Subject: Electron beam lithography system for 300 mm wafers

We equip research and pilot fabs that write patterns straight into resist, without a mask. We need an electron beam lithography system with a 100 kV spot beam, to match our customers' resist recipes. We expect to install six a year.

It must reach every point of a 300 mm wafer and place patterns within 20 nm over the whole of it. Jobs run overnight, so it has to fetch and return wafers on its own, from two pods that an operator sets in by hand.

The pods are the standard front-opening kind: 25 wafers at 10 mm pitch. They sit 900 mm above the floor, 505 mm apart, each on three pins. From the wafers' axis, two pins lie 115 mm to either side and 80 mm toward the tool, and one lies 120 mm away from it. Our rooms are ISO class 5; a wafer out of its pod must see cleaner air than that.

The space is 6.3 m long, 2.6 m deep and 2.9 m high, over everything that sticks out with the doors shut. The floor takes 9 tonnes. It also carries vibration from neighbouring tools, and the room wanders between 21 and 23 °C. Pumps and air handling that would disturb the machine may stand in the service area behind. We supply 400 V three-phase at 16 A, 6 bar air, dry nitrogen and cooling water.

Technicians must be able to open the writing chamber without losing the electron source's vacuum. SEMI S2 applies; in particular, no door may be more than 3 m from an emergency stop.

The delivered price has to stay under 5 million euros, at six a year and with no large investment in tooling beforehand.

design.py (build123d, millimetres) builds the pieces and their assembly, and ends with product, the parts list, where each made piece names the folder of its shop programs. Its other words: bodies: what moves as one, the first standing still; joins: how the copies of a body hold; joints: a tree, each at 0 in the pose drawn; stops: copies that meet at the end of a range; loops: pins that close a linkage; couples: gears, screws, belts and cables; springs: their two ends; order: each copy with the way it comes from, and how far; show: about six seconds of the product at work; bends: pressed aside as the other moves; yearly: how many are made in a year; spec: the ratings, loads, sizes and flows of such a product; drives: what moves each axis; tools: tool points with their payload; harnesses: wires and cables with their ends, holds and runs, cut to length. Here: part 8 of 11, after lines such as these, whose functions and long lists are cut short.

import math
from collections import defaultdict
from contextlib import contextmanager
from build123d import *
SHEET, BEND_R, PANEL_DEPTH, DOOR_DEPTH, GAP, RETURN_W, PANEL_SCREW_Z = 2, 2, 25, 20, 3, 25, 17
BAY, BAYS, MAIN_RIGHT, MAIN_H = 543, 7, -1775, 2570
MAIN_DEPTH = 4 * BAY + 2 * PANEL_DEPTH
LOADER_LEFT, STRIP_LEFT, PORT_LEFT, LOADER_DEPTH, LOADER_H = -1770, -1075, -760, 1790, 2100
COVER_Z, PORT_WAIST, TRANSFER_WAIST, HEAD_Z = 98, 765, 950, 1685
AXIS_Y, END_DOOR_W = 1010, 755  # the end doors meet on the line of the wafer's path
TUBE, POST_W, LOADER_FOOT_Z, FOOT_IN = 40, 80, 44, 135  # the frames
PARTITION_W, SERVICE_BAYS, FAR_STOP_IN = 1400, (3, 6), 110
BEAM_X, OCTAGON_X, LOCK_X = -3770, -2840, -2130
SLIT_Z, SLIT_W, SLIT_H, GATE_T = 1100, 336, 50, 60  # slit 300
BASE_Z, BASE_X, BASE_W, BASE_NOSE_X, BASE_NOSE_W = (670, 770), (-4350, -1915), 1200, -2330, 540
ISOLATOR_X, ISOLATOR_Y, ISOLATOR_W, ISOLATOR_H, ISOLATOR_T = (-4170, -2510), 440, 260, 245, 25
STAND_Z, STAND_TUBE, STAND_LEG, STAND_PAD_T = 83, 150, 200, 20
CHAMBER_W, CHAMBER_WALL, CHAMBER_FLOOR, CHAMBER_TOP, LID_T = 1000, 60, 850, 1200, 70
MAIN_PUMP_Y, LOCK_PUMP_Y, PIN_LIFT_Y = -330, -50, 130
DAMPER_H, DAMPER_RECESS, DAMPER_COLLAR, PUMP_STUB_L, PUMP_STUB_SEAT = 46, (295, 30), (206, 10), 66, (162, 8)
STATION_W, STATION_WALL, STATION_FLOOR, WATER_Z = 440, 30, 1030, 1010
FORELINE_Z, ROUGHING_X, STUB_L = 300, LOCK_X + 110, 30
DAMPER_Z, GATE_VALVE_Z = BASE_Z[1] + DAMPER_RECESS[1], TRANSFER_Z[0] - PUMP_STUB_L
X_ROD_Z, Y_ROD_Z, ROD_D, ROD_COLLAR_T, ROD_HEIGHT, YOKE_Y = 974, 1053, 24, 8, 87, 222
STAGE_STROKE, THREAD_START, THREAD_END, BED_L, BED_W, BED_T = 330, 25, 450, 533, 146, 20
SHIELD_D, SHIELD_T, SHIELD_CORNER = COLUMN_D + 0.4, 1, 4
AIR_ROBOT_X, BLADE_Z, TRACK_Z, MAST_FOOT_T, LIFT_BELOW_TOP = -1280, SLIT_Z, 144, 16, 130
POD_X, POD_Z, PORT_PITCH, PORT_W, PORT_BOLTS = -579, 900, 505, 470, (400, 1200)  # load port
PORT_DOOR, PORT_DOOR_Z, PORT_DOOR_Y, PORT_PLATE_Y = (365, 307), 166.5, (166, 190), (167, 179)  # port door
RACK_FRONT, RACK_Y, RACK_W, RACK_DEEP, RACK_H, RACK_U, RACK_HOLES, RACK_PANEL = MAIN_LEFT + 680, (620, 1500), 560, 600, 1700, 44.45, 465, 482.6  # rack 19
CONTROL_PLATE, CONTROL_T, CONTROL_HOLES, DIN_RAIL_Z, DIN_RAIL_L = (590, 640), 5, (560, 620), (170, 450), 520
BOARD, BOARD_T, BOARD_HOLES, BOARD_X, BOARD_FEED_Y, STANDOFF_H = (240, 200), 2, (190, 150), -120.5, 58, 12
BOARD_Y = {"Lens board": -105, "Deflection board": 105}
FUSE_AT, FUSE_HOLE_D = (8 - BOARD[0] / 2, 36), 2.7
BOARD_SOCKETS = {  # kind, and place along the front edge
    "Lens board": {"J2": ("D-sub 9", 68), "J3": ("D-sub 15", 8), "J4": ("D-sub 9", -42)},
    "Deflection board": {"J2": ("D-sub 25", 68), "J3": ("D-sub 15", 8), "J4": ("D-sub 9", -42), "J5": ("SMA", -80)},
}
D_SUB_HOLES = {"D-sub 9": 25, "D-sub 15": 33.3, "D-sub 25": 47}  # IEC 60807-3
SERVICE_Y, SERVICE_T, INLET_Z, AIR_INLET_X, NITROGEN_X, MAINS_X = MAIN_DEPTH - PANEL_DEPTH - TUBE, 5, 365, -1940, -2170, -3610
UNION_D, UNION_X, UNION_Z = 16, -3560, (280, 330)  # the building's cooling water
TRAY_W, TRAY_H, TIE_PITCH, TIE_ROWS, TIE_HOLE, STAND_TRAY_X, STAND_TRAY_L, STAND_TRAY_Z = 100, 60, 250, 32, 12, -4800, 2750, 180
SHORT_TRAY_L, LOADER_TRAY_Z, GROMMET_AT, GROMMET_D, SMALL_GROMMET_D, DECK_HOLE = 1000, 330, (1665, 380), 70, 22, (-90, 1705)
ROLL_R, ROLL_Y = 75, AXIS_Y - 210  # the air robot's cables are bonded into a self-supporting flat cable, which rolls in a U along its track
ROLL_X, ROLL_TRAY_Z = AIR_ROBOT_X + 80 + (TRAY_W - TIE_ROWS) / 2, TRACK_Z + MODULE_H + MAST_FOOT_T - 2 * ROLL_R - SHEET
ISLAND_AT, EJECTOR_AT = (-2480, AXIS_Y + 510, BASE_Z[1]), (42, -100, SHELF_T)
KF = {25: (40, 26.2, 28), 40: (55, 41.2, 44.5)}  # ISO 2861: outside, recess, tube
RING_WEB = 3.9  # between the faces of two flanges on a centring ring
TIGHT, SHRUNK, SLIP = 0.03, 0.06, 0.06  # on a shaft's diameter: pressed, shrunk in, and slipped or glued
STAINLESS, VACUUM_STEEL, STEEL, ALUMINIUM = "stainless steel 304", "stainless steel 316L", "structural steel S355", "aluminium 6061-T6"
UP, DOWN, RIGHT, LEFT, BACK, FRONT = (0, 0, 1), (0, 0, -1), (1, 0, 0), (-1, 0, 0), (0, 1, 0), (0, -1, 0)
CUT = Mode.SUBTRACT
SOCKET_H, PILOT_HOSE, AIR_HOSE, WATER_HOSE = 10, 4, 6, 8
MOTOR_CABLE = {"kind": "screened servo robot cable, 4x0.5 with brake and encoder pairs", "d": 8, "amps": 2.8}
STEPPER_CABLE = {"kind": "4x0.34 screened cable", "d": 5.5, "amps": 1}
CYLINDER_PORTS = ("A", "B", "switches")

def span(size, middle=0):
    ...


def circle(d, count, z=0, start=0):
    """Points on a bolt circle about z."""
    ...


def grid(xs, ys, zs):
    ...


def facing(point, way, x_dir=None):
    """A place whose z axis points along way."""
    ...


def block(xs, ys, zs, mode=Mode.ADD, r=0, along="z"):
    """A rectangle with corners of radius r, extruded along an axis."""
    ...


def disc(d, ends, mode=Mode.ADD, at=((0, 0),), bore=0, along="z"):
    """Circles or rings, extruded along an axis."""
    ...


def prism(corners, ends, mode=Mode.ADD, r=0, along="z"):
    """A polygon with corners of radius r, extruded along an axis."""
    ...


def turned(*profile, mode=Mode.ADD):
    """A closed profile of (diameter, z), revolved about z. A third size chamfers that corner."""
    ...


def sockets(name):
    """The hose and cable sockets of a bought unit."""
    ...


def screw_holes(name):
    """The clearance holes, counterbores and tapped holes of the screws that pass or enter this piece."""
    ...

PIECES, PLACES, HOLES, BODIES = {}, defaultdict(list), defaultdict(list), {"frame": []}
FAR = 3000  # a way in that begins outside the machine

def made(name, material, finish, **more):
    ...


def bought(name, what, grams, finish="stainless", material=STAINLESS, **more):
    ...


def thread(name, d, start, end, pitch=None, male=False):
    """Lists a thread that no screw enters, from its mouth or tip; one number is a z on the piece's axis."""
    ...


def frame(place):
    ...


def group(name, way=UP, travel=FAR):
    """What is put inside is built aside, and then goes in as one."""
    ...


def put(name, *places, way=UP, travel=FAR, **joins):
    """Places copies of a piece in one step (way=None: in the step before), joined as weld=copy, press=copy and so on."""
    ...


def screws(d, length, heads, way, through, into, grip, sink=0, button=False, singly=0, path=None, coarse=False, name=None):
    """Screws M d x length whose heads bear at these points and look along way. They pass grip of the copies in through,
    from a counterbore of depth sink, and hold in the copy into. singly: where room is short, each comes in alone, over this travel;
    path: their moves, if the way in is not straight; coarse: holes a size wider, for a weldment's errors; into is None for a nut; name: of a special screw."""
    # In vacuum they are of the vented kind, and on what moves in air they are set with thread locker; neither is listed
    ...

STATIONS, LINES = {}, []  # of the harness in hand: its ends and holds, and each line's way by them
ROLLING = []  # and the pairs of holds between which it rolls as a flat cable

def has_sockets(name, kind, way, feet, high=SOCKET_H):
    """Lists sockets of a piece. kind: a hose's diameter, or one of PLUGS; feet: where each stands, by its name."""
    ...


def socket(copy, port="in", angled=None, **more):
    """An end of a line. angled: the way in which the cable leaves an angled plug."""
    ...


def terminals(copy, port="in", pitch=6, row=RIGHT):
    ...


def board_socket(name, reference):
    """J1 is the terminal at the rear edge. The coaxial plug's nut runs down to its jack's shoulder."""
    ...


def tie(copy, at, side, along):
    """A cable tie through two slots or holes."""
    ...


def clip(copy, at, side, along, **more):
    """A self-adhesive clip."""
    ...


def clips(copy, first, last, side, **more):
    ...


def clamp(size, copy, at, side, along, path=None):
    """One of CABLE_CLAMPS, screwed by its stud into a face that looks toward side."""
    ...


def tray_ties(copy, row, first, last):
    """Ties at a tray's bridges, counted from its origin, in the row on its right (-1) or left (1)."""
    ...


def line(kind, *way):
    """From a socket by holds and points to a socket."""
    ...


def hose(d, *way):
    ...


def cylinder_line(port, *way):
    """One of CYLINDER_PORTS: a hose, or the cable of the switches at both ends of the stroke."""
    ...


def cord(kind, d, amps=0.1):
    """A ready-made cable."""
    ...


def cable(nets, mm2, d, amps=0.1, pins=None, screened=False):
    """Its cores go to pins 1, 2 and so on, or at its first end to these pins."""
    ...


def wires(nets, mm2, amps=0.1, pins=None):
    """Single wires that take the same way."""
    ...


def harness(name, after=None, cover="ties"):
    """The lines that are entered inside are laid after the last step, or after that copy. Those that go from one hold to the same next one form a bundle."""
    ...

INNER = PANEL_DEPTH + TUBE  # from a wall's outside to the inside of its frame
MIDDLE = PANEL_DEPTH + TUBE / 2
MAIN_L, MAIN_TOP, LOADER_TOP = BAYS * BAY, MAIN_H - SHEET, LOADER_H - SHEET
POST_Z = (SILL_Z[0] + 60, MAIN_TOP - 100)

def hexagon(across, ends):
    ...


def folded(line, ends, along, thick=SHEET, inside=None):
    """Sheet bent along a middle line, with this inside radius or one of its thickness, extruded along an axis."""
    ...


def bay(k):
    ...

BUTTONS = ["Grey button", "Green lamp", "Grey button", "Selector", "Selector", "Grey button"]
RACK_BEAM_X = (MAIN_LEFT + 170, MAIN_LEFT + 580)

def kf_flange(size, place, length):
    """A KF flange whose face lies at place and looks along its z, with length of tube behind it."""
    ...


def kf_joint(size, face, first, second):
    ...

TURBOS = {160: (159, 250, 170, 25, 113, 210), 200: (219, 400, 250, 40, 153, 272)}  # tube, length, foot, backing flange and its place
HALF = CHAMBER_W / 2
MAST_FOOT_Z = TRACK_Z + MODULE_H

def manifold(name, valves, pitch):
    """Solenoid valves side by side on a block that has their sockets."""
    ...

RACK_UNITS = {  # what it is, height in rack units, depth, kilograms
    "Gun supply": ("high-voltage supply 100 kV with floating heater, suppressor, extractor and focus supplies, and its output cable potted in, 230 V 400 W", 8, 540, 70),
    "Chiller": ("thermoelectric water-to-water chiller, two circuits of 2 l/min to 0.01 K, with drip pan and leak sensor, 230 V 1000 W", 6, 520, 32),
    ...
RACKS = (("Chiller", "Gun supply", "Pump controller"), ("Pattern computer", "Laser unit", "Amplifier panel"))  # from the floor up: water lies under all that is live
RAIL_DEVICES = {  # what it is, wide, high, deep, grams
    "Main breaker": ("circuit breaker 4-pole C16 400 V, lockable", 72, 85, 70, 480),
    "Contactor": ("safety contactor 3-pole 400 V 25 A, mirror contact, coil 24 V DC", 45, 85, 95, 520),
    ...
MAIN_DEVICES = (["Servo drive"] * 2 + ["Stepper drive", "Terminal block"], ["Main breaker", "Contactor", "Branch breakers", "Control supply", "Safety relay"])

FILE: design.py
has_sockets("Pump controller", "M12 5", RIGHT, {"gauge": (3, -70, 45)})
has_sockets("Pump controller", "BNC", RIGHT, {f"ion pump {k}": (3, 30 * k, 130) for k in (1, 2, 3)})
has_sockets("Laser unit", "LC", RIGHT, {"fibres": (3, -150, 65)}, 0)
has_sockets("Pattern computer", "RJ45", LEFT, {"drives": (-540, -120, 120), "laser": (-540, -80, 120), "loader": (-540, 170, 120)}, 0)
has_sockets("Pattern computer", "M12 8", RIGHT, {port: (3, 30 * k - 170, 60) for k, port in enumerate(("x limits", "detectors", "camera", "y limits"))})
has_sockets("Pattern computer", "D-sub 9", RIGHT, {"Lens board": (3, -37, 140)}, 0)
has_sockets("Pattern computer", "D-sub 25", RIGHT, {"Deflection board": (3, 150, 140)}, 0)
has_sockets("Chiller", WATER_HOSE, RIGHT, {"flow": (3, 130, 200), "return": (3, -160, 110), "column flow": (3, 0, 200), "column return": (3, 30, 200)})
has_sockets("Chiller", WATER_HOSE, RIGHT, {"building 1": (3, 130, 70), "building 2": (3, 130, 110)})


AMPLIFIER_H = 3 * RACK_U - 0.8
TRAY_FLOOR, BOARD_POSTS = 8, [(0, 0, 0), *grid(span(BOARD_HOLES[0]), span(BOARD_HOLES[1]), [0])]


@made("Amplifier panel", "aluminium 5052-H32", "aluminium")
def make_amplifier_panel():
    with BuildPart() as part:
        block((0, 3), span(RACK_PANEL), (0, AMPLIFIER_H), r=2, along="x")
        for name, middle in BOARD_Y.items():
            for kind, y in BOARD_SOCKETS[name].values():
                block((0, 3), span(D_SUB_HOLES.get(kind, 5) + 9, middle + y), span(22, TRAY_FLOOR + STANDOFF_H + BOARD_T + 8), CUT, r=1, along="x")
        screw_holes("Amplifier panel")
    return part.part


@made("Amplifier tray", "aluminium 5052-H32", "aluminium")
def make_amplifier_tray():
    with BuildPart() as part:
        folded([(-217, 100), (-217, SHEET / 2), (217, SHEET / 2), (217, 100)], (-420, 0), "x")
        for middle in BOARD_Y.values():
            disc(5.4, (0, SHEET), CUT, [(BOARD_X + x, middle + y) for x, y, _ in BOARD_POSTS])
        screw_holes("Amplifier tray")
    return part.part


@bought("Standoff", "self-clinching snap-top standoff for a 4 mm hole, 12 high", 2)
def make_standoff():
    top = STANDOFF_H + BOARD_T
    with BuildPart() as part:
        turned((0, 0), (5.4 + TIGHT, 0), (5.4 + TIGHT, SHEET), (5.3, SHEET), (5.3, STANDOFF_H), (3.9, STANDOFF_H), (3.9, top), (4.5, top + 0.5), (3.2, top + 2.5), (0, top + 2.5))
        block(span(1), span(6), (5, top + 2.5), CUT)
    return part.part


@bought("Amplifier supply", "low-noise enclosed power supply 230 V to 24 V DC, 350 W", 760, "aluminium", "aluminium")
def make_amplifier_supply():
    with BuildPart() as part:
        block(span(115), span(215), (0, 30))
        screw_holes("Amplifier supply")
    return part.part


has_sockets("Amplifier supply", "C13", LEFT, {"mains": (-57.5, -50, 17)}, 0)
has_sockets("Amplifier supply", "ferrule", UP, {"Lens board": (0, -47, 30), "Deflection board": (0, 90, 30)}, 0)


def board(name):
    with BuildPart() as part:
        block(span(BOARD[0]), span(BOARD[1]), (0, BOARD_T), r=2)
        disc(4, (0, BOARD_T), CUT, BOARD_POSTS)
        for kind, y in BOARD_SOCKETS[name].values():
            if kind in D_SUB_HOLES:
                disc(3.2, (0, BOARD_T), CUT, grid([BOARD[0] / 2 - 9.1], span(D_SUB_HOLES[kind], y), [0]))
    return part.part


@made("Lens board", "FR4", "green")
def make_lens_board():
    with BuildPart() as part:
        add(board("Lens board"))
        disc(FUSE_HOLE_D, (0, BOARD_T), CUT, [FUSE_AT])  # the 16 A fuse holder's fixing hole
    return part.part


@made("Deflection board", "FR4", "green")
def make_deflection_board():
    return board("Deflection board")


def fit_amplifier():
    front = put("Amplifier panel")
    with frame(Pos(0, 0, TRAY_FLOOR)):
        tray = put("Amplifier tray", way=LEFT, weld=front)
        for name, y in BOARD_Y.items():
            with frame(Pos(BOARD_X, y, 0)):
                posts = [put("Standoff", post, way=DOWN, press=tray) for post in BOARD_POSTS]  # the sheet flows into their clinching grooves
                put(name, (0, 0, STANDOFF_H), way=[(0, 0, 5), (-15, 0, 0), (0, 0, FAR)], snap=posts)
        screws(5, 10, grid([-345], span(150), [0]), DOWN, tray, put("Amplifier supply", (-345, 0, SHEET)), SHEET, button=True)
    return front


@made("Control plate", "aluminium 5052-H32", "aluminium")
def make_control_plate():
    with BuildPart() as part:
        block(span(CONTROL_PLATE[0]), (-CONTROL_T, 0), span(CONTROL_PLATE[1], CONTROL_HOLES[1] / 2), r=5, along="y")
        screw_holes("Control plate")
    return part.part


@bought("Top hat rail", "top hat rail 35 x 7.5, 520 long", 170, "zinc steel", "steel")
def make_top_hat_rail():
    half = [(0, 13.5), (-6.5, 13.5), (-6.5, 17.5), (-7.5, 17.5), (-7.5, 12.5), (-1, 12.5)]
    with BuildPart() as part:
        prism(half + [(y, -z) for y, z in half[::-1]], span(DIN_RAIL_L), along="x")
        screw_holes("Top hat rail")
    return part.part


def make_rail_device(name):
    _, wide, high, deep, _ = RAIL_DEVICES[name]
    with BuildPart() as part:
        block((0, wide), (-7.5 - 0.7 * deep, -7.5), span(high))
        block((0, wide), (-7.5 - deep, -7.5), span(0.6 * high))
        for side in (-1, 1):  # the claws behind the rail's lips
            prism([(y, side * z) for y, z in ((-7.5, 17.55), (-6.45, 17.55), (-6.45, 16.7), (-4.5, 16.7), (-2, 17.9), (-2, 19), (-7.5, 19))], (0, wide), along="x")
        sockets(name)
    return part.part


has_sockets("Servo drive", "M17 9", FRONT, {f"axis {k + 1}": (15 + 27.5 * k, -177.5, 32 * (k - 1)) for k in range(3)})
has_sockets("Servo drive", "RJ45", DOWN, {"bus in": (20, -60, -84), "bus out": (45, -60, -84)}, 0)
has_sockets("Stepper drive", "M12 5", DOWN, {"motor": (15, -60, -50)})
has_sockets("Stepper drive", "RJ45", DOWN, {"bus in": (15, -28, -50)}, 0)
has_sockets("Controller", "RJ45", FRONT, {"bus in": (15, -82.5, 0), "bus out": (40, -82.5, 0)}, 0)
has_sockets("Safety relay", "ferrule", UP, {"end doors": (11.25, -108, 30)}, 0)
has_sockets("Peltier controller", "RJ45", DOWN, {"bus in": (20, -72, -50)}, 0)
TERMINALS = {  # of each device: the groups on top and underneath, from the left, in its inner and its outer tier
    "Main breaker": ([["out"]], [["in"]]),
    "Contactor": ([["coil"]], [["out", "in"]]),
    "Branch breakers": ([["in"]], [["4", "3", "2", "1"]]),
    "Control supply": ([], [["in", "out"]]),
    "Safety relay": ([["out"], ["doors"]], [["gun"], ["in"]]),
    "Servo drive": ([["in", "enable"]], []),
    "Stepper drive": ([["in"]], []),
    "Controller": ([["pod 1", "pod 2", "valves 1", "valves 2", "island", "gauge"], ["edge", "ejector", "screen", "spare"]], [["in", "panel"], ["buttons"]]),
    "Peltier controller": ([["soak"]], [["in"]]),
    "Terminal block": ([[f"top {k}" for k in range(9)], [f"upper {k}" for k in range(9)]], [[f"foot {k}" for k in range(9)], [f"lower {k}" for k in range(9)]]),
}
for device_name, device_sides in TERMINALS.items():
    _, device_w, device_h, device_deep, _ = RAIL_DEVICES[device_name]
    for device_way, tiers in zip((UP, DOWN), device_sides):
        for tier, tier_y in zip(tiers, (-7.5 - 0.35 * device_deep, -7.5 - 0.6 * device_deep)):
            has_sockets(device_name, "ferrule", device_way, {port: (device_w * (k + 0.5) / len(tier), tier_y, device_way[2] * device_h / 2) for k, port in enumerate(tier)}, 0)


def fit_control_plate(seats, rows):
    """In the frame of its lower screws, facing -y."""
    plate = put("Control plate", way=[(0, -100, 0), (0, 0, FAR)])
    for z, seat in zip((0, CONTROL_HOLES[1]), seats):
        screws(5, 10, grid(span(CONTROL_HOLES[0]), [-CONTROL_T], [z]), FRONT, plate, seat, CONTROL_T, button=True)
    for z, devices in zip(DIN_RAIL_Z, rows):
        strip, x = put("Top hat rail", (0, -CONTROL_T, z), way=FRONT, travel=30), 20 - DIN_RAIL_L / 2
        screws(5, 10, grid(span(DIN_RAIL_L - 20), [-CONTROL_T - 1], [z]), FRONT, strip, plate, 1, button=True)
        for device in devices:
            put(device, (x, -CONTROL_T, z), way=FRONT, travel=30, snap=strip)
            x += RAIL_DEVICES[device][1] + 10


def fit_racks(beams):
    for k, (y, units) in enumerate(zip(RACK_Y, RACKS)):
        with frame(Pos(RACK_FRONT, y, POST_Z[0])):
            with group(f"rack {k + 1}", LEFT):
                rack, z = put("Rack"), 2 * RACK_U
                for name in units:
                    high = RACK_U * (RACK_UNITS[name][1] if name in RACK_UNITS else 3)
                    with frame(Pos(0, 0, z)):
                        if name in RACK_UNITS:
                            unit = put(name, way=RIGHT)
                        else:
                            with group("amplifier", RIGHT):
                                unit = fit_amplifier()
                        screws(6, 16, grid([3], span(RACK_HOLES), (6, high - 6.8)), RIGHT, unit, rack, 3)
                    z += high + 2 * RACK_U
            for x, side, beam in zip(RACK_BEAM_X, span(400), beams):
                screws(6, 16, [(x - RACK_FRONT, side, 10)], UP, rack, beam, 10)
            if k == 0:
                with frame(Pos(-RACK_DEEP / 2, -RACK_W / 2, 750)):
                    fit_control_plate((rack, rack), MAIN_DEVICES)


# ---------------------------------------------------------------- Forelines and supplies, which end in the rear wall

NIPPLE_L, HOSE_BEND, SERVICE_W, GLAND_D = 40, 90, 320, 25
HOSES = {  # size, and the outlet of the valve that it hangs from
    "Main foreline": (40, BEAM_X, AXIS_Y + MAIN_PUMP_Y + TURBOS[200][4] + RING_WEB + 65, DAMPER_Z - DAMPER_H - RING_WEB - TURBOS[200][5] - 65),
    "Lock foreline": (25, LOCK_X, AXIS_Y + LOCK_PUMP_Y + TURBOS[160][4] + RING_WEB + 50, GATE_VALVE_Z - 70 - 2 * RING_WEB - TURBOS[160][5] - 50),
    "Roughing line": (25, ROUGHING_X, AXIS_Y + STATION_W / 2 + STUB_L + RING_WEB + 50, SLIT_Z - 20 - 50),
}
for hose_name, (hose_size, _, hose_y, hose_z) in HOSES.items():
    hose_length = round(SERVICE_Y - hose_y + hose_z - FORELINE_Z - 90, -1)
    bought(hose_name, f"corrugated stainless vacuum hose KF{hose_size}, {hose_length:.0f} long", round(hose_length * hose_size / 45))


def make_hose(name):
    """From its upper flange down, round one bend and along y."""
    size, _, y, z = HOSES[name]
    drop, run, across = z - RING_WEB - FORELINE_Z, SERVICE_Y - NIPPLE_L - RING_WEB - y, KF[size][2]
    with BuildPart() as part:
        with BuildLine() as line:
            FilletPolyline((0, 0, -15), (0, 0, -drop), (0, run - 15, -drop), radius=HOSE_BEND)
        with BuildSketch(Plane.XY.offset(-15)):
            Circle(across / 2)
            Circle(across / 2 - 2, mode=CUT)
        sweep(path=line.line)
        kf_flange(size, Location(), 15)
        kf_flange(size, facing((0, run, -drop), BACK), 15)
    return part.part

def nipple(size):
    with BuildPart() as part:
        for way in (UP, DOWN):
            kf_flange(size, facing((0, 0, way[2] * NIPPLE_L), way), NIPPLE_L)
        disc(KF[size][0] + 2, span(12), bore=KF[size][2] - 4)
    return part.part


@made("KF40 nipple", STAINLESS, "stainless")
def make_kf40_nipple():
    return nipple(40)


@made("KF25 nipple", STAINLESS, "stainless")
def make_kf25_nipple():
    return nipple(25)


SERVICE_PLATES = {"Main service plate": (SERVICE_BAYS[0], ["Main foreline"], 95), "Lock service plate": (SERVICE_BAYS[1], ["Lock foreline", "Roughing line"], 190)}
INLETS = {"Main service plate": [(GLAND_D, MAINS_X, FORELINE_Z), *grid([UNION_D], [UNION_X], UNION_Z)], "Lock service plate": [(16, AIR_INLET_X, INLET_Z), (16, NITROGEN_X, INLET_Z)]}


def service_plate(name):
    k, hoses, high = SERVICE_PLATES[name]
    mid, foot, middle = SERVICE_T / 2, POST_Z[0] + SERVICE_T / 2 - FORELINE_Z, sum(bay(k)) / 2
    with BuildPart() as part:
        folded([(-mid, high), (-mid, foot), (36, foot)], span(SERVICE_W), "x", SERVICE_T)
        for size, x, _, _ in (HOSES[line] for line in hoses):
            disc(KF[size][0] + 2.2, (-SERVICE_T, 0), CUT, [(0, x - middle)], along="y")
        for d, x, z in INLETS[name]:
            disc(d, (-SERVICE_T, 0), CUT, [(z - FORELINE_Z, x - middle)], along="y")
        screw_holes(name)
    return part.part


@made("Main service plate", STAINLESS, "stainless")
def make_main_service_plate():
    return service_plate("Main service plate")


@made("Lock service plate", STAINLESS, "stainless")
def make_lock_service_plate():
    return service_plate("Lock service plate")


@bought("Mains gland", "cable gland M25 x 1.5 for cables of 11 to 17, nickel-plated brass", 55, "nickel", "brass")
def make_mains_gland():
    with BuildPart() as part:
        turned((14, -7), (GLAND_D, -7), (GLAND_D, 20), (20, 26), (14, 26))
        for ends in ((0, 4), (10, 20)):
            hexagon(30, ends)
        disc(14, (-7, 26), CUT)
    return part.part


thread("Mains gland", GLAND_D, -7, 0, 1.5, male=True)
thread("Main service plate", GLAND_D, *[(MAINS_X - sum(bay(SERVICE_BAYS[0])) / 2, y, 0) for y in (0, -SERVICE_T)], 1.5)


@bought("Bulkhead union", "push-in bulkhead union M16 x 1.5, 8 mm tube, stainless, 10 bar", 45)
def make_bulkhead_union():
    with BuildPart() as part:
        hexagon(19, (0, 5))
        turned((0, -26), (13.8, -26), (13.8, -7), (UNION_D, -7), (UNION_D, 0), (13.8, 0), (13.8, 21), (0, 21))
        turned((0, -26), (8, -26), (8, -7.5), (6, -7.5), (6, 2.5), (8, 2.5), (8, 21), (0, 21), mode=CUT)
    return part.part


thread("Bulkhead union", UNION_D, -7, 0, 1.5, male=True)
has_sockets("Bulkhead union", WATER_HOSE, UP, {"in": (0, 0, 0)}, 21)
for union_z in UNION_Z:
    thread("Main service plate", UNION_D, *[(UNION_X - sum(bay(SERVICE_BAYS[0])) / 2, y, union_z - FORELINE_Z) for y in (-SERVICE_T, 0)], 1.5)


def regulator(name, wide):
    """Its foot lies on z = 0, and its inlet goes through the plate; x is upward."""
    with BuildPart() as part:
        block((-15, 115), span(wide), (0, 5), r=4)
        block((-12, 112), span(wide - 26), (5, 50), r=4)
        disc(34, (112, 150), at=[(0, 30)], along="x")  # knob
        disc(32, (50, 62), at=[(8, 0)])  # gauge
        sockets(name)
        screw_holes(name)
    return part.part


@bought("Air unit", "air filter regulator with gauge, lockable shut-off and eight outlets, 10 bar in, 6 bar out", 900, "light grey plastic", "aluminium")
def make_air_unit():
    return regulator("Air unit", 100)


@bought("Nitrogen regulator", "nitrogen regulator with gauge and 3 nm filter, 6 bar in, 0.1 bar out", 600)
def make_nitrogen_regulator():
    return regulator("Nitrogen regulator", 66)


AIR_USERS = ("isolator 1", "isolator 2", "isolator 3", "isolator 4", "island", "front port", "rear port", "ejector")
has_sockets("Air unit", AIR_HOSE, UP, dict(zip(AIR_USERS, [*grid((50, 70, 90), [-24], [50]), *grid((60, 80), [-6], [50]), *grid((50, 70, 90), [24], [50])])))
has_sockets("Nitrogen regulator", WATER_HOSE, UP, {"out": (80, 0, 50)})
for regulator_name in ("Air unit", "Nitrogen regulator"):
    has_sockets(regulator_name, WATER_HOSE, DOWN, {"in": (0, 0, 0)})


@bought("Valve island", "valve island, five 5/2 and four 3/2 solenoid valves, ten inputs, 24 V 9 W, 6 bar", 800, "light grey plastic", "aluminium")
def make_valve_island():
    return manifold("Valve island", 9, 14)


LOCK_PILOTS = ("pump gate A", "pump gate B", "inner gate A", "inner gate B", "pins A", "pins B", "lock backing", "vent", "roughing", "outer gate A", "outer gate B")
has_sockets("Valve island", PILOT_HOSE, FRONT, {port: (12 * (k - 5), -25, 12) for k, port in enumerate(LOCK_PILOTS)})
has_sockets("Valve island", PILOT_HOSE, LEFT, {"column A": (-78, -16, 12), "column B": (-78, 0, 12), "main backing": (-78, 16, 12)})
has_sockets("Valve island", "M12 5", RIGHT, {"bus": (78, 0, 12)})
has_sockets("Valve island", "M8 4", UP, {f"{name} switches": (24 * (k - 2), 0, 38) for k, name in enumerate(("column", "pump gate", "inner gate", "pins", "outer gate"))})
has_sockets("Valve island", AIR_HOSE, BACK, {"in": (40, 25, 12)})


def fit_forelines(valves, rear_rail):
    for name, (k, lines, _) in SERVICE_PLATES.items():
        hoses, ends = [], []
        for line in lines:
            size, *outlet = HOSES[line]
            put(f"KF{size} ring", facing(outlet, DOWN), way=DOWN, travel=10)
            hoses.append(put(line, Pos(*outlet) * Pos(0, 0, -RING_WEB), way=DOWN, travel=10))
            kf_joint(size, facing(outlet, DOWN, BACK), valves[line], hoses[-1])
            ends.append((size, facing((outlet[0], SERVICE_Y - NIPPLE_L, FORELINE_Z), FRONT)))
            put(f"KF{size} ring", ends[-1][1], way=BACK)
        with group(name.lower(), BACK):
            plate = put(name, (sum(bay(k)) / 2, SERVICE_Y, FORELINE_Z))
            nipples = [put(f"KF{size} nipple", face * Pos(0, 0, -NIPPLE_L), way=BACK, weld=plate) for size, face in ends]
            if name == "Main service plate":
                put("Mains gland", facing((MAINS_X, SERVICE_Y, FORELINE_Z), BACK), way=BACK)
                put("Bulkhead union", *[facing((UNION_X, SERVICE_Y - SERVICE_T, z), FRONT) for z in UNION_Z], way=FRONT)
            else:
                for unit, x, pitch in (("Air unit", AIR_INLET_X, 87), ("Nitrogen regulator", NITROGEN_X, 53)):
                    with frame(facing((x, SERVICE_Y - SERVICE_T, INLET_Z), FRONT)):
                        screws(5, 10, grid([50], span(pitch), [5]), UP, put(unit), plate, 5, button=True)
        screws(5, 10, grid(span(296, sum(bay(k)) / 2), [SERVICE_Y + 20], [POST_Z[0] + SERVICE_T]), UP, plate, rear_rail, SERVICE_T, button=True)
        for (size, face), hose, copy in zip(ends, hoses, nipples):
            kf_joint(size, face, hose, copy)


# ---------------------------------------------------------------- Air, nitrogen, water and the motors' cables

BASE, DECK_Z, BASE_MIDDLE = "Base plate-1", BASE_Z[1], sum(BASE_Z) / 2
CHAMBER, LID, LID_Z, WALL_X = "Writing chamber-1", "Chamber lid-1", CHAMBER_TOP + LID_T, BEAM_X - HALF
BASE_Y, STAND_TOP = span(BASE_W, AXIS_Y), STAND_Z + 10 + STAND_TUBE
FRONT_TRAY, REAR_TRAY, CROSS_TRAY, RACK_TRAY, LOADER_TRAY, ROLL_TRAY = "Stand tray-1", "Stand tray-2", *(f"Short tray-{k}" for k in range(1, 5))


def lay_pilot_hoses():
    with frame(Pos(ISLAND_AT)):
        island = put("Valve island")
        screws(5, 35, grid(span(142), [8], [24]), UP, island, BASE, 24, button=True)

    def outlet(name, port):
        return socket(island, f"{name} {port}", (LEFT if name == "column" else FRONT) if port == "switches" else None, keyed="label")

    with harness("Lock pilots"):
        trunk = clips(BASE, (ISLAND_AT[0], 1390, DECK_Z), (ISLAND_AT[0], 760, DECK_Z), UP)
        nose = [trunk[0], *clips(BASE, (BASE_NOSE_X, 1245, DECK_Z), (-2080, 1245, DECK_Z), UP)]
        for port in CYLINDER_PORTS:
            cylinder_line(port, outlet("pump gate", port), *trunk, socket("Gate valve-1", port))
            cylinder_line(port, outlet("inner gate", port), trunk[0], (-2455, 1300, 805), socket("Slit valve-2", port))
            cylinder_line(port, outlet("pins", port), *nose[:2], socket("Air feedthrough-2", port))
            cylinder_line(port, outlet("outer gate", port), *nose, (-1920, 1235, 830), socket("Slit valve-1", port))
        hose(PILOT_HOSE, socket(island, "lock backing"), *nose[:2], socket("KF25 valve-1"))
        hose(PILOT_HOSE, socket(island, "roughing"), *nose, (-1970, 1320, 880), (-2000, 1385, 1130), socket("KF25 valve-2"))
        hose(PILOT_HOSE, socket(island, "vent"), *nose[:2], (-2280, 1320, 880), (-2260, 1385, 1130), socket("KF25 valve-3"))
    with harness("Column pilots"):
        edge = clips(BASE, (-2650, 1585, DECK_Z), (-3550, 1585, DECK_Z), UP)
        under = clip(BASE, (-3700, BASE_Y[1], BASE_MIDDLE), BACK, DOWN), (-3700, 1585, 650), *clips(BASE, (-3700, 1500, BASE_Z[0]), (BEAM_X, 1060, BASE_Z[0]), DOWN)
        hose(PILOT_HOSE, socket(island, "main backing"), *edge, (-3675, 1612, 772), *under, socket("KF40 valve-1"))
        wall = clips(CHAMBER, (-3430, AXIS_Y + HALF, 880), (-3430, AXIS_Y + HALF, 1180), BACK)
        lid = clips(LID, (-3430, 1380, LID_Z), (-3430, 950, LID_Z), UP)
        column = column_clips(-45, "corrector", "third", "second", "first")
        for port in CYLINDER_PORTS:
            cylinder_line(port, outlet("column", port), *edge[:4], *wall, (-3430, 1500, 1285), *lid, (-3560, 840, 1320), *column, socket("Air feedthrough-1", port))


COLUMN_CLIPS = {"corrector": ("Aperture shield", -30), "aperture": ("Aperture shield", 20), "third": ("Aperture shield", 100), "second": ("Lens shield", 20), "first": ("Blanker shield", 110)}


def column_clips(turn, *sections):
    """One above another, on the side of the column that is turned so far from +x."""
    found = []
    for name, z in (COLUMN_CLIPS[section] for section in sections):
        with frame(Pos(PLACES[name][0].position) * Rot(0, 0, turn)):
            found.append(clip(f"{name}-1", (SHIELD_D / 2 + SHIELD_T, 0, z), RIGHT, UP))
    return found


def lay_air_supply():
    with harness("Stand air"):
        unit, rear = "Air unit-1", [(AIR_INLET_X, 1790, 375), (AIR_INLET_X - 70, 1660, 250), *tray_ties(REAR_TRAY, 1, 10, 4)]
        rise = (-2400, 1660, 420), clip(BASE, (-2440, BASE_Y[1], BASE_MIDDLE), BACK, UP), (-2440, 1622, 775)
        hose(AIR_HOSE, socket(unit, "island"), *rear[:2], *rise, socket("Valve island-1"))
        for k, (x, way) in enumerate(zip(ISOLATOR_X, (rear, rear[:2]))):
            hose(AIR_HOSE, socket(unit, f"isolator {2 * k + 2}"), *way, (x + 230, 1570, 330), (x + 210, 1470, 480), socket(f"Isolator-{2 * k + 2}"))
            across = (x + 170, 1560, 270), (x + 125, 1340, 260), *clips(f"Stand tie-{k + 1}", (x + 40, 1220, STAND_TOP), (x + 40, 820, STAND_TOP), UP)
            hose(AIR_HOSE, socket(unit, f"isolator {2 * k + 1}"), *way, *across, (x + 140, 690, 290), (x + 210, 590, 460), socket(f"Isolator-{2 * k + 1}"))
    with harness("Nitrogen"):
        nose = clip(BASE, (-2220, AXIS_Y + BASE_NOSE_W / 2, BASE_MIDDLE), BACK, UP)
        hose(WATER_HOSE, socket("Nitrogen regulator-1", "out"), (-2220, 1700, 480), nose, socket("Hose fitting-9"))


def lay_water():
    """One loop: the writing chamber's lid and floor, the two side chambers, which hold the wafer's temperature, and then the pumps."""
    lid_in, lid_out, floor_out, floor_in, front_out, front_in, rear_out, rear_in = (f"Hose fitting-{k}" for k in range(1, 9))
    with harness("Building's water"):
        way = clip("Rack-2", (RACK_FRONT, 1247, 275), RIGHT, BACK), (-4870, 1500, 240), (-4800, 1605, 200), *tray_ties(REAR_TRAY, 1, 0, 4)
        for k, z in enumerate(UNION_Z, 1):
            rise = (-3560, 1635, 250 + 12 * k), (-3520, 1780, z)
            hose(WATER_HOSE, socket("Chiller-1", f"building {k}"), (-4805, 830, 330 + 30 * k), *way, *rise, socket(f"Bulkhead union-{k}"))
    with harness("Water to the lid"):
        wall = clip(BASE, (BASE_X[0], 770, BASE_MIDDLE), LEFT, UP), *clips(CHAMBER, (WALL_X, 750, 950), (WALL_X, 750, 1080), LEFT)
        hose(WATER_HOSE, socket("Chiller-1", "flow"), (-4450, 765, 560), *wall, (WALL_X - 75, 710, 1205), socket(lid_in))
    with harness("Water from lid to floor"):
        near = BEAM_X + HALF
        wall = clips(CHAMBER, (near, 600, 1080), (near, 600, 980), RIGHT)
        hose(WATER_HOSE, socket(lid_out, after=lid_out), (near + 70, 640, 1225), *wall, (near + 50, 670, 850), (near + 85, 780, 815), socket(floor_in))
    with harness("Water flow and return"):
        front = tray_ties(FRONT_TRAY, 1, 0, 8)
        down = (BASE_X[0] + 5, 830, 790), clip(BASE, (BASE_X[0], 830, BASE_MIDDLE), LEFT, DOWN), (-4330, 790, 380), *tray_ties(CROSS_TRAY, -1, 0, 0), (-4295, 480, 255)
        rise = (-2540, 420, 330), clip(BASE, (-2500, BASE_Y[0], BASE_MIDDLE), FRONT, UP)
        hose(WATER_HOSE, socket(floor_out), *down, *front[2:], *rise, socket(front_in))
        hose(WATER_HOSE, socket("Main turbopump-1", "out"), (-3805, 590, 278), (-3820, 480, 262), *front[3::-1], (-4775, 445, 270), (-4810, 455, 390), socket("Chiller-1", "return"))
    with harness("Water between the chambers"):
        hose(WATER_HOSE, socket(front_out), *clips(BASE, (-3200, AXIS_Y - 370, DECK_Z), (-3200, AXIS_Y + 370, DECK_Z), UP), socket(rear_in))
    with harness("Water to the lock's pump"):
        edge = clip(BASE, (BASE_NOSE_X, 1480, BASE_MIDDLE), RIGHT, DOWN)
        hose(WATER_HOSE, socket(rear_out), edge, (-2230, 1300, 510), (-2120, 1050, 500), socket("Lock turbopump-1"))
    with harness("Water between the pumps"):
        stand = clip("Stand tie-2", (-2530, 760, STAND_TOP), UP, LEFT), *clips("Stand side-1", (-2820, 600, STAND_TOP), (-3550, 600, STAND_TOP), UP)
        hose(WATER_HOSE, socket("Lock turbopump-1", "out"), *stand, socket("Main turbopump-1"))


def lay_lens_water():
    """Up through the four lenses, and back."""
    with harness("Lens water"):
        edge = clip(BASE, (BASE_X[0], 640, BASE_MIDDLE), LEFT, UP)
        trunk = edge, *clips(CHAMBER, (WALL_X, 640, 950), (WALL_X, 640, 1180), LEFT), (WALL_X + 25, 645, LID_Z + 35), clip(LID, (WALL_X + 170, 700, LID_Z), UP, (0.8, 0.6, 0))
        hose(WATER_HOSE, socket("Chiller-1", "column flow"), (-4450, 625, 555), *trunk, socket("Cooling ring-1"))
        column = (BEAM_X - 215, AXIS_Y - 100, LID_Z + 80), *column_clips(200, "corrector", "third", "second"), (BEAM_X - 215, AXIS_Y - 5, 1930)
        hose(WATER_HOSE, socket("Chiller-1", "column return"), (-4450, 650, 555), *trunk, *column, socket("Cooling ring-4", "out"))
    for k, (turn, z) in enumerate(((222, 1495), (203, 1707), (168, 1870)), 1):
        with harness(f"Lens water link {k}"), frame(Pos(BEAM_X, AXIS_Y, 0) * Rot(0, 0, turn)):
            hose(WATER_HOSE, socket(f"Cooling ring-{k}", "out"), (270, 0, z), socket(f"Cooling ring-{k + 1}"))


def lay_main_motors():
    with harness("Main motors"):
        rack = tray_ties(RACK_TRAY, -1, 1, 3)
        rear = [*rack, (-4420, 370, 275), *tray_ties(CROSS_TRAY, 1, 0, 3), (-4290, 1560, 265), *tray_ties(REAR_TRAY, -1, 3, 6)]
        front = (-4890, 310, 310), clip("Chiller-1", (RACK_FRONT + 3, 560, 335), RIGHT, BACK), *clips("Rack-1", (RACK_FRONT, 882, 480), (RACK_FRONT, 882, 700), RIGHT)
        line(MOTOR_CABLE, socket("Servo drive-1", "axis 1", DOWN), rack[0], *front, socket("Servo case-1", angled=DOWN))
        bed = clip(BASE, (-3790, BASE_Y[1], BASE_MIDDLE), BACK, UP), clip("Drive bed-2", (-3820, 1850, Y_ROD_Z - ROD_HEIGHT - BED_T), DOWN, BACK)
        line(MOTOR_CABLE, socket("Servo drive-1", "axis 2", DOWN), *rear[:-3], *bed, (-3865, 2000, 960), socket("Servo case-2", angled=FRONT))
        stand = (-3020, 1540, 270), clamp("Medium cable clamp", "Stand side-2", (-2960, AXIS_Y + ISOLATOR_Y, STAND_TOP), UP, FRONT, [(0, 0, 150), (0, FAR, 0)])
        line(MOTOR_CABLE, socket("Servo drive-2", "axis 1", DOWN), *rear, *stand, socket("Short lift module-1"))
        for k, (x, y) in enumerate(((-2860, 1175), (-2820, 1190)), 1):
            line(MOTOR_CABLE, socket("Servo drive-2", f"axis {k + 1}", DOWN), *rear, *stand, (x, y, 640), socket(f"Direct drive case-{k}", after="Robot cap-1"))
        wall = clip(BASE, (-4010, BASE_Y[0], BASE_MIDDLE), FRONT, UP), *clips(CHAMBER, (-4015, AXIS_Y - HALF, 940), (-4015, AXIS_Y - HALF, 1180), FRONT)
        line(STEPPER_CABLE, socket("Stepper drive-1", "motor"), *rack, (-4480, 340, 265), (-4350, 400, 245), *tray_ties(FRONT_TRAY, -1, 2, 2), (-4020, 404, 300), *wall, socket("Stepper feedthrough-1", angled=DOWN))


def lay_loader_lines():
    rail_x, post_x = PORT_LEFT - TUBE / 2 - 5, PORT_LEFT - TUBE
    with harness("Loader air"):
        trunk = clip("Short bottom rail-2", (MAIN_RIGHT - MIDDLE, 1900, POST_Z[0]), UP, FRONT), (-1890, 1720, 330), (MAIN_RIGHT, *GROMMET_AT), *tray_ties(LOADER_TRAY, -1, 0, 2), (-930, 1620, 410)
        along = clips("Load port rail-1", (rail_x, 1440, LOADER_TRAY_Z), (rail_x, 190, LOADER_TRAY_Z), UP)
        control = clip("Port deck-1", (-660, 1600, PORT_DECK_Z), DOWN, LEFT), (-720, 1605, 600), (-705, 1640, 400), (PORT_LEFT, GROMMET_AT[0] - 5, GROMMET_AT[1] + 20), (-830, 1600, 410)
        for k, (name, y) in enumerate(zip(("front port", "rear port"), span(PORT_PITCH, AXIS_Y)), 1):
            riser = clips(f"Port plate-{k}", *[(POD_X - PORT_PLATE_Y[1], y - 205, z) for z in (450, 650)], LEFT)
            hose(AIR_HOSE, socket("Air unit-1", name), *trunk, *along[: 6 - 2 * k], *riser, socket(f"Port valves-{k}"))
            riser = clips(f"Port plate-{k}", *[(POD_X - PORT_PLATE_Y[1], y + 130, z) for z in (450, 620)], LEFT)
            line(PORT_BUS, terminals(PLC, f"valves {k}", 5), *control, *along[: 5 - 2 * k], *riser, socket(f"Port valves-{k}", "bus"))
        post = clips("Transfer joint post-1", (rail_x, INNER, 470), (rail_x, INNER, 860), BACK)
        waist = clips("Transfer waist rail-1", (-900, INNER, TRANSFER_WAIST + 10), (-1100, INNER, TRANSFER_WAIST + 10), BACK)
        hose(AIR_HOSE, socket("Air unit-1", "ejector"), *trunk, *along, *post, *waist, socket("Ejector-1"))
    with harness("Loader motors"):
        trunk = (-625, 1598, 465), (PORT_LEFT, GROMMET_AT[0] + 10, GROMMET_AT[1]), (-825, 1688, 345), *tray_ties(LOADER_TRAY, 1, 3, 3)
        along = (-990, 1610, 420), (-880, 1450, 320), *clips("Load port rail-1", (post_x, 1300, 295), (post_x, 300, 295), LEFT)
        post = *clips("Transfer joint post-1", (post_x, MIDDLE, 520), (post_x, MIDDLE, 740), LEFT), clip("Transfer waist rail-1", (-1020, INNER, 900), BACK, LEFT)
        line(MOTOR_CABLE, socket("Servo drive-3", "axis 1", UP), *trunk, *along, *post, socket("Servo case-3"))
        line(MOTOR_CABLE, socket("Servo drive-3", "axis 2", UP), *trunk, (-1250, 1620, 420), (-1440, 1530, 260), socket("Track module-1"))
        down = (-1050, 1620, 420), (ROLL_X, 1500, 220), *tray_ties(ROLL_TRAY, 1, 3, 3)
        foot = tie("Mast foot-1", (ROLL_X, AXIS_Y, MAST_FOOT_Z + MAST_FOOT_T), UP, BACK)
        ROLLING.append({down[-1], foot})
        for end in ROLLING[-1]:
            STATIONS[end]["row"] = list(RIGHT)
        turn = [(y, -z) for y, z, _ in circle(2 * ROLL_R, 8)[2:7]]
        loop = [(ROLL_X, ROLL_Y + y, ROLL_TRAY_Z + SHEET + MOTOR_CABLE["d"] + ROLL_R + z) for y, z in ((380, -ROLL_R), (60, -ROLL_R), *turn, (60, ROLL_R), (150, ROLL_R))]
        line(MOTOR_CABLE, socket("Servo drive-4", "axis 1", UP), *trunk, *down, *loop, foot, (AIR_ROBOT_X, 1210, 280), socket("Long lift module-1"))
        for k, z in enumerate((480, 530), 3):
            line(MOTOR_CABLE, socket("Servo drive-4", f"axis {k - 1}", UP), *trunk, *down, *loop, foot, (-1215, 1260 + 20 * k, z), socket(f"Direct drive case-{k}"))


# ---------------------------------------------------------------- Mains, controls and the column's cables

MAIN_STRIP, LOADER_STRIP, PLC, COMPUTER = "Terminal block-1", "Terminal block-2", "Controller-1", "Pattern computer-1"
LOADER_BACK, PORT_DECK_Z = LOADER_DEPTH - INNER, PORT_WAIST + 30
PLATE_Y, REAR_RAIL_Y = (RACK_Y[0] - RACK_W / 2 - CONTROL_T, LOADER_BACK - CONTROL_T), MAIN_DEPTH - MIDDLE
PANEL_NETS = [f"PANEL_{k + 1}" for k in range(len(BUTTONS))]
NETWORK, SENSOR_CORD = cord("Cat6", 5.5), cord("4x0.34 screened cable", 5.2)
SENSOR, SAFETY_CHAIN = cable("+24V SIGNAL 0V SWITCH", 0.34, 4.7, 0.5), cable("+24V SAFE_A 0V SAFE_B", 0.25, 4.2, 0.3)
PORT_BUS = cable("+24V LOADER_ENABLE 0V SIGNAL", 0.34, 4.7, 0.5)  # the second core feeds the valves' coils


def unit_top(name):
    return PLACES[name][0].position.Z + RACK_UNITS[name][1] * RACK_U - 1.8


def loom(holds, kind, first, last):
    """Between two groups of terminals, by those of a row of holds that lie between them."""
    start, end = (STATIONS[key]["at"][0] for key in (first, last))
    ordered = sorted(holds, key=lambda key: abs(STATIONS[key]["at"][0] - start))
    between = [key for key in ordered if min(start, end) + 15 < STATIONS[key]["at"][0] < max(start, end) - 15]
    line(kind, first, *between or ordered[:1], last)


def lay_main_plate():
    """Branch 1 feeds gun, computer, laser and the two supplies; 2 the pumps; 3 chiller and filter unit; 4 the drives, by the contactor."""
    with harness("Main plate"):
        row = [clip("Control plate-1", (x, PLATE_Y[0], 1295), FRONT, RIGHT) for x in range(-5350, -4990, 50)]
        loom(row, wires("L1 L2 L3 N", 2.5, 10), terminals(MAIN_STRIP, "top 0"), terminals("Main breaker-1", pitch=18))
        for k in (1, 2, 3):
            loom(row, wires(f"L{k}_BRANCH N_{k}", 1.5, 8), terminals("Branch breakers-1", str(k), 18), terminals(MAIN_STRIP, f"top {4 - k}"))
        loom(row, wires("L3_DRIVES N_4", 1.5, 8), terminals("Contactor-1", "out"), terminals(MAIN_STRIP, "top 4"))
        loom(row, wires("L1_BRANCH N_1 PE", 1.5, 2.5), terminals(MAIN_STRIP, "top 7"), terminals("Control supply-1"))
        loom(row, wires("+24V 0V", 4, 15), terminals("Control supply-1", "out"), terminals(MAIN_STRIP, "top 8"))
        loom(row, wires("+24V 0V FAR_A FAR_B", 0.75), terminals(MAIN_STRIP, "upper 3"), terminals("Safety relay-1", pitch=5))
        loom(row, wires("SAFE_A SAFE_B ENABLE", 0.75), terminals(MAIN_STRIP, "upper 4"), terminals("Safety relay-1", "gun"))
        loom(row, wires("+24V 0V", 0.75, 1.5), terminals(MAIN_STRIP, "upper 2"), terminals("Stepper drive-1"))
        for k in (1, 2):
            loom(row, wires("L3_DRIVES N_4 PE", 1.5, 4), terminals(MAIN_STRIP, f"top {4 + k}"), terminals(f"Servo drive-{k}"))
            loom(row, wires("ENABLE 0V", 0.75), terminals(MAIN_STRIP, f"upper {k - 1}"), terminals(f"Servo drive-{k}", "enable"))
    with harness("Breaker feed"):
        line(wires("L1_MAIN L2_MAIN L3_MAIN N_MAIN", 2.5, 10), terminals("Main breaker-1", "out", 18), (-5315, 312, 1565), terminals("Branch breakers-1", pitch=18))
    with harness("Contactor feed"):
        line(wires("L3_FOUR N_FOUR", 1.5, 8), terminals("Branch breakers-1", "4", 18), (-5300, 305, 1335), terminals("Contactor-1"))
    with harness("Contactor coil"):
        line(wires("COIL 0V", 0.75, 0.3), terminals("Safety relay-1", "out"), *clips("Control plate-1", (-5090, PLATE_Y[0], 1520), (-5280, PLATE_Y[0], 1520), FRONT), terminals("Contactor-1", "coil"))
    for first, last, x in (("Servo drive-1", "Servo drive-2", -5356), ("Servo drive-2", "Stepper drive-1", -5263)):
        with harness(f"Bus to {last}"):
            line(NETWORK, socket(first, "bus out"), (x, 285, 995), socket(last, "bus in"))


def across_the_racks(x):
    """The holds down from the control plate, and on top of a unit in each rack."""
    down = clip("Control plate-1", (x + 140, PLATE_Y[0], 980), FRONT, DOWN), (x + 90, 335, 720)
    return down, *(clips(f"{unit}-1", *[(x, side, unit_top(unit)) for side in span(250, y)], UP, after=f"{unit}-1") for unit, y in zip(("Chiller", "Laser unit"), RACK_Y))


def earth_screw(copy, at, side, way):
    """A screw of its own in a face that looks toward side; the wire leaves its lug along way."""
    screws(6, 16, [at], side, [], copy, 0)
    screw = f"Cap screw M6x16-{len(PLACES['Cap screw M6x16'])}"
    STATIONS[screw] = {"on": screw, "by": "ring M6", "at": list(at), "out": list(way)}
    return screw


def lay_rack_mains():
    with harness("Mains inlet"):
        STATIONS["building"] = {"on": "Mains gland-1", "by": "open", "at": [MAINS_X, SERVICE_Y + 26, FORELINE_Z], "out": list(FRONT)}
        size, beam_x, post_x = "Small cable clamp", RACK_BEAM_X[0] - 30, RACK_FRONT - RACK_DEEP + 15
        rear = (MAINS_X - 110, 2030, 280), (-3900, 2070, 255), (-4020, 2120, 245), *[clamp(size, "Long bottom rail-2", (x, REAR_RAIL_Y, POST_Z[0]), UP, LEFT) for x in (-4250, -5050)]
        across = (-5330, 2110, 245), (beam_x - 20, 1980, 235), *[clamp(size, "Rack beam-1", (beam_x, y, POST_Z[0] - 30), LEFT, FRONT) for y in (1550, 700)]
        rise = (post_x + 10, 350, 205), (post_x - 45, 320, 260), (post_x - 35, 320, 400), clamp(size, "Rack-1", (post_x, RACK_Y[0] - RACK_W / 2, 680), FRONT, UP), (-5400, 315, 830), (-5200, 290, 920)
        line(cable("L1 L2 L3 N PE", 2.5, 13.6, 10), "building", (MAINS_X, SERVICE_Y - 20, FORELINE_Z), *rear, *across, *rise, terminals(MAIN_STRIP, "lower 1", 5))
    with harness("Racks' mains"):
        down, first, second = across_the_racks(RACK_FRONT - 385)
        ways = (
            ("Chiller", 3, UP, [*first[:1], (-5400, 700, 610)]),
            ("Gun supply", 1, DOWN, [*first[:1], (-5420, 700, 635)]),
            ("Pump controller", 2, FRONT, [*first[:1], (-5420, 560, 630), *clips("Gun supply-1", (-5436, 560, 750), (-5436, 560, 1000), LEFT)]),
            ("Pattern computer", 1, UP, [*first, *second, (-5340, 1700, 725), (-5450, 1650, 620)]),
            ("Laser unit", 1, FRONT, [*first, *second[:1], (-5360, 1450, 715)]),
            ("Amplifier supply", 1, None, [*first, *second[:1], (-5380, 1430, 760)]),
        )
        for k, (unit, branch, angled, way) in enumerate(ways, 1):
            line(cable(f"L{branch}_BRANCH N_{branch} PE", 1.5, 7.1, 5), terminals(MAIN_STRIP, f"lower {k + 1}"), *down, *way, socket(f"{unit}-1", "mains", angled, keyed="label"))
    with harness("Earth"):
        down = clip("Control plate-1", (-4940, PLATE_Y[0], 1000), FRONT, DOWN)
        way = (-4840, 345, 800), clip(BASE, (WALL_X - 80, 720, 690), LEFT, UP), (WALL_X - 86, 720, DECK_Z - 5), (WALL_X - 72, 720, DECK_Z + 8)
        line(wires("PE", 4), terminals(MAIN_STRIP, "lower 8"), down, *way, earth_screw(BASE, (WALL_X - 35, 720, DECK_Z), UP, LEFT))
    with harness("Frame's earth"):
        post_x, side = RACK_FRONT - 15, RACK_Y[0] - RACK_W / 2
        down, post = clip("Control plate-1", (-4960, PLATE_Y[0], 985), FRONT, DOWN), clips("Rack-1", (post_x, side, 760), (post_x, side, 300), FRONT)
        line(wires("PE", 4), terminals(MAIN_STRIP, "foot 4"), down, earth_screw("Rack-1", (post_x, side, 880), FRONT, UP))
        line(wires("PE", 4), terminals(MAIN_STRIP, "foot 5"), down, (-4945, side - 10, 870), *post, earth_screw("Rack beam-2", (RACK_BEAM_X[1] + 30, side + 60, 190), RIGHT, FRONT))
    for name, amps in zip(BOARD_Y, (11, 2)):
        with harness(f"{name} supply"):
            line(wires("GND 24V_IN", 2.5, amps), board_socket(name, "J1"), terminals("Amplifier supply-1", name, 9, BACK))
        with harness(f"{name} link"):
            plug = board_socket(name, "J2")
            line(cord("screened data cable, twisted pairs", 7), plug, (RACK_FRONT + 150, STATIONS[plug]["at"][1], 640), socket(COMPUTER, name))


def lay_rack_links():
    """The bus goes from the computer through the first rack's units to the drives. An open door or a loss of vacuum trips the gun supply."""
    rear = RACK_FRONT - RACK_DEEP
    with harness("Bus to Chiller-1"):
        posts = [clip(f"Rack-{k}", (rear, y, 400), LEFT, FRONT) for k, y in ((2, 1247), (1, 872))]
        line(NETWORK, socket(COMPUTER, "drives"), *posts, (rear - 20, 600, 365), socket("Chiller-1", "bus in"))
    for first, port, last, y, z in ((COMPUTER, "laser", "Laser unit-1", 1385, 530), ("Chiller-1", "bus out", "Gun supply-1", 470, 625), ("Gun supply-1", "bus out", "Pump controller-1", 470, 1060)):
        with harness(f"Bus to {last}"):
            line(NETWORK, socket(first, port), (rear - 15, y, z), socket(last, "bus in"))
    with harness("Bus to Servo drive-1"):
        post = clips("Rack-1", (rear, 368, 1150), (rear, 368, 1000), LEFT)
        line(NETWORK, socket("Pump controller-1", "bus out"), (rear - 5, 420, 1235), *post, (rear, 325, 925), (-5440, 280, 945), socket("Servo drive-1", "bus in"))
    with harness("Door interlock"):
        way = clip("Control plate-1", (-5105, PLATE_Y[0], 980), FRONT, DOWN), (-5130, 345, 700), clip("Chiller-1", (-5350, 430, unit_top("Chiller")), UP, LEFT, after="Chiller-1")
        line(SAFETY_CHAIN, terminals(MAIN_STRIP, "foot 3", 5), *way, (rear + 40, 430, 630), socket("Gun supply-1", "doors", DOWN, keyed="label"))
    with harness("Vacuum interlock"):
        line(SAFETY_CHAIN, socket("Pump controller-1", "vacuum", DOWN), (rear + 55, 810, 1060), socket("Gun supply-1", "vacuum", UP, keyed="label"))


def lay_isolator_cables():
    """A cable to each front isolator, and on from there across the stand."""
    supply, edge = cable("+24V 0V", 0.75, 5.4, 1.7), AXIS_Y - ISOLATOR_Y - STAND_LEG / 2 - TRAY_W
    with harness("Front isolators"):
        rack = clip("Control plate-1", (-5200, PLATE_Y[0], 980), FRONT, DOWN), (-5210, 305, 600), (-5205, 290, 300), *tray_ties(RACK_TRAY, 1, 1, 3), (-4490, 295, 240)
        front = clips(FRONT_TRAY, (-4370, edge, 220), (-2450, edge, 220), FRONT)
        for k, (x, way) in enumerate(zip(ISOLATOR_X, (front[:2], front))):
            rise = (x + 180, edge - 5, 270), (x + 260, 480, 480)
            line(supply, terminals(MAIN_STRIP, f"foot {k}"), *rack, *way, *rise, socket(f"Isolator-{2 * k + 1}", "supply"))
    for k, x in enumerate(ISOLATOR_X):
        with harness(f"Rear isolator {k + 1}"):
            across = clips(f"Stand tie-{k + 1}", *[(x + STAND_TUBE / 2, y, 200) for y in span(240, AXIS_Y)], RIGHT)
            way = (x + 260, 660, 480), (x + 150, 760, 260), *across, (x + 150, 1260, 260), (x + 260, 1360, 480)
            line(supply, socket(f"Isolator-{2 * k + 1}", "link"), *way, socket(f"Isolator-{2 * k + 2}", "supply"))


def lay_pumps_and_gun():
    unit, turbo = "Pump controller-1", cord("screened turbopump cable, 3x2.5 with sensor pairs", 10, 8)
    with harness("Turbopumps and gauge"):
        deck = clips(BASE, (-4150, 450, DECK_Z), (-2400, 450, DECK_Z), UP)
        wall = clip(CHAMBER, (WALL_X, 550, 960), LEFT, DOWN), (WALL_X - 15, 490, 815)
        line(turbo, socket(unit, "main pump"), *wall, *deck[:2], (-3810, 405, 780), clip(BASE, (BEAM_X, BASE_Y[0], 700), FRONT, DOWN), socket("Main turbopump-1", "drive", FRONT))
        line(turbo, socket(unit, "lock pump"), *wall, *deck, clip(BASE, (-2330, 600, DECK_Z), UP, BACK), (-2230, 700, 815), (-2150, 780, 842), socket("Lock turbopump-1", "drive"))
        line(SENSOR_CORD, socket(unit, "gauge"), *wall, *deck[:3], socket("Vacuum gauge-1", angled=DOWN))
    with harness("High voltage"):
        post = [clamp("Large cable clamp", "Rack-1", (RACK_FRONT, 872, z), RIGHT, UP) for z in (1550, 1900)]
        roof = (-4750, 930, 2330), clamp("Large cable clamp", "Roof beam-1", (-4300, AXIS_Y, MAIN_TOP - 60), DOWN, RIGHT, [(0, 0, -150), (0, -FAR, 0)])
        line(cord("five-core high-voltage cable 100000 V", 20, 2.4), socket("Gun supply-1", "gun"), (-4835, 800, 1200), *post, *roof, socket("Gun plug-1"))
        flange = (-4000, 910, 2380), clip("Gun flange-1", (BEAM_X, AXIS_Y - 101.5, 2324), FRONT, RIGHT)
        ways = [*flange, clip("Ion pump-2", (-3500, AXIS_Y - 62, 2190), FRONT, DOWN), (-3460, 890, 2020)], [*flange, (-3530, 900, 2324)], [(-4130, 900, 2400)]
        for k, way in enumerate(ways, 1):
            line(cord("coax 5000 V", 5, 0.01), socket(unit, f"ion pump {k}"), *post, *roof, *way, socket(f"Ion pump-{k}", angled=FRONT))


def round_column(turn, z, radius=190):
    return BEAM_X + radius * math.cos(math.radians(turn)), AXIS_Y + radius * math.sin(math.radians(turn)), z
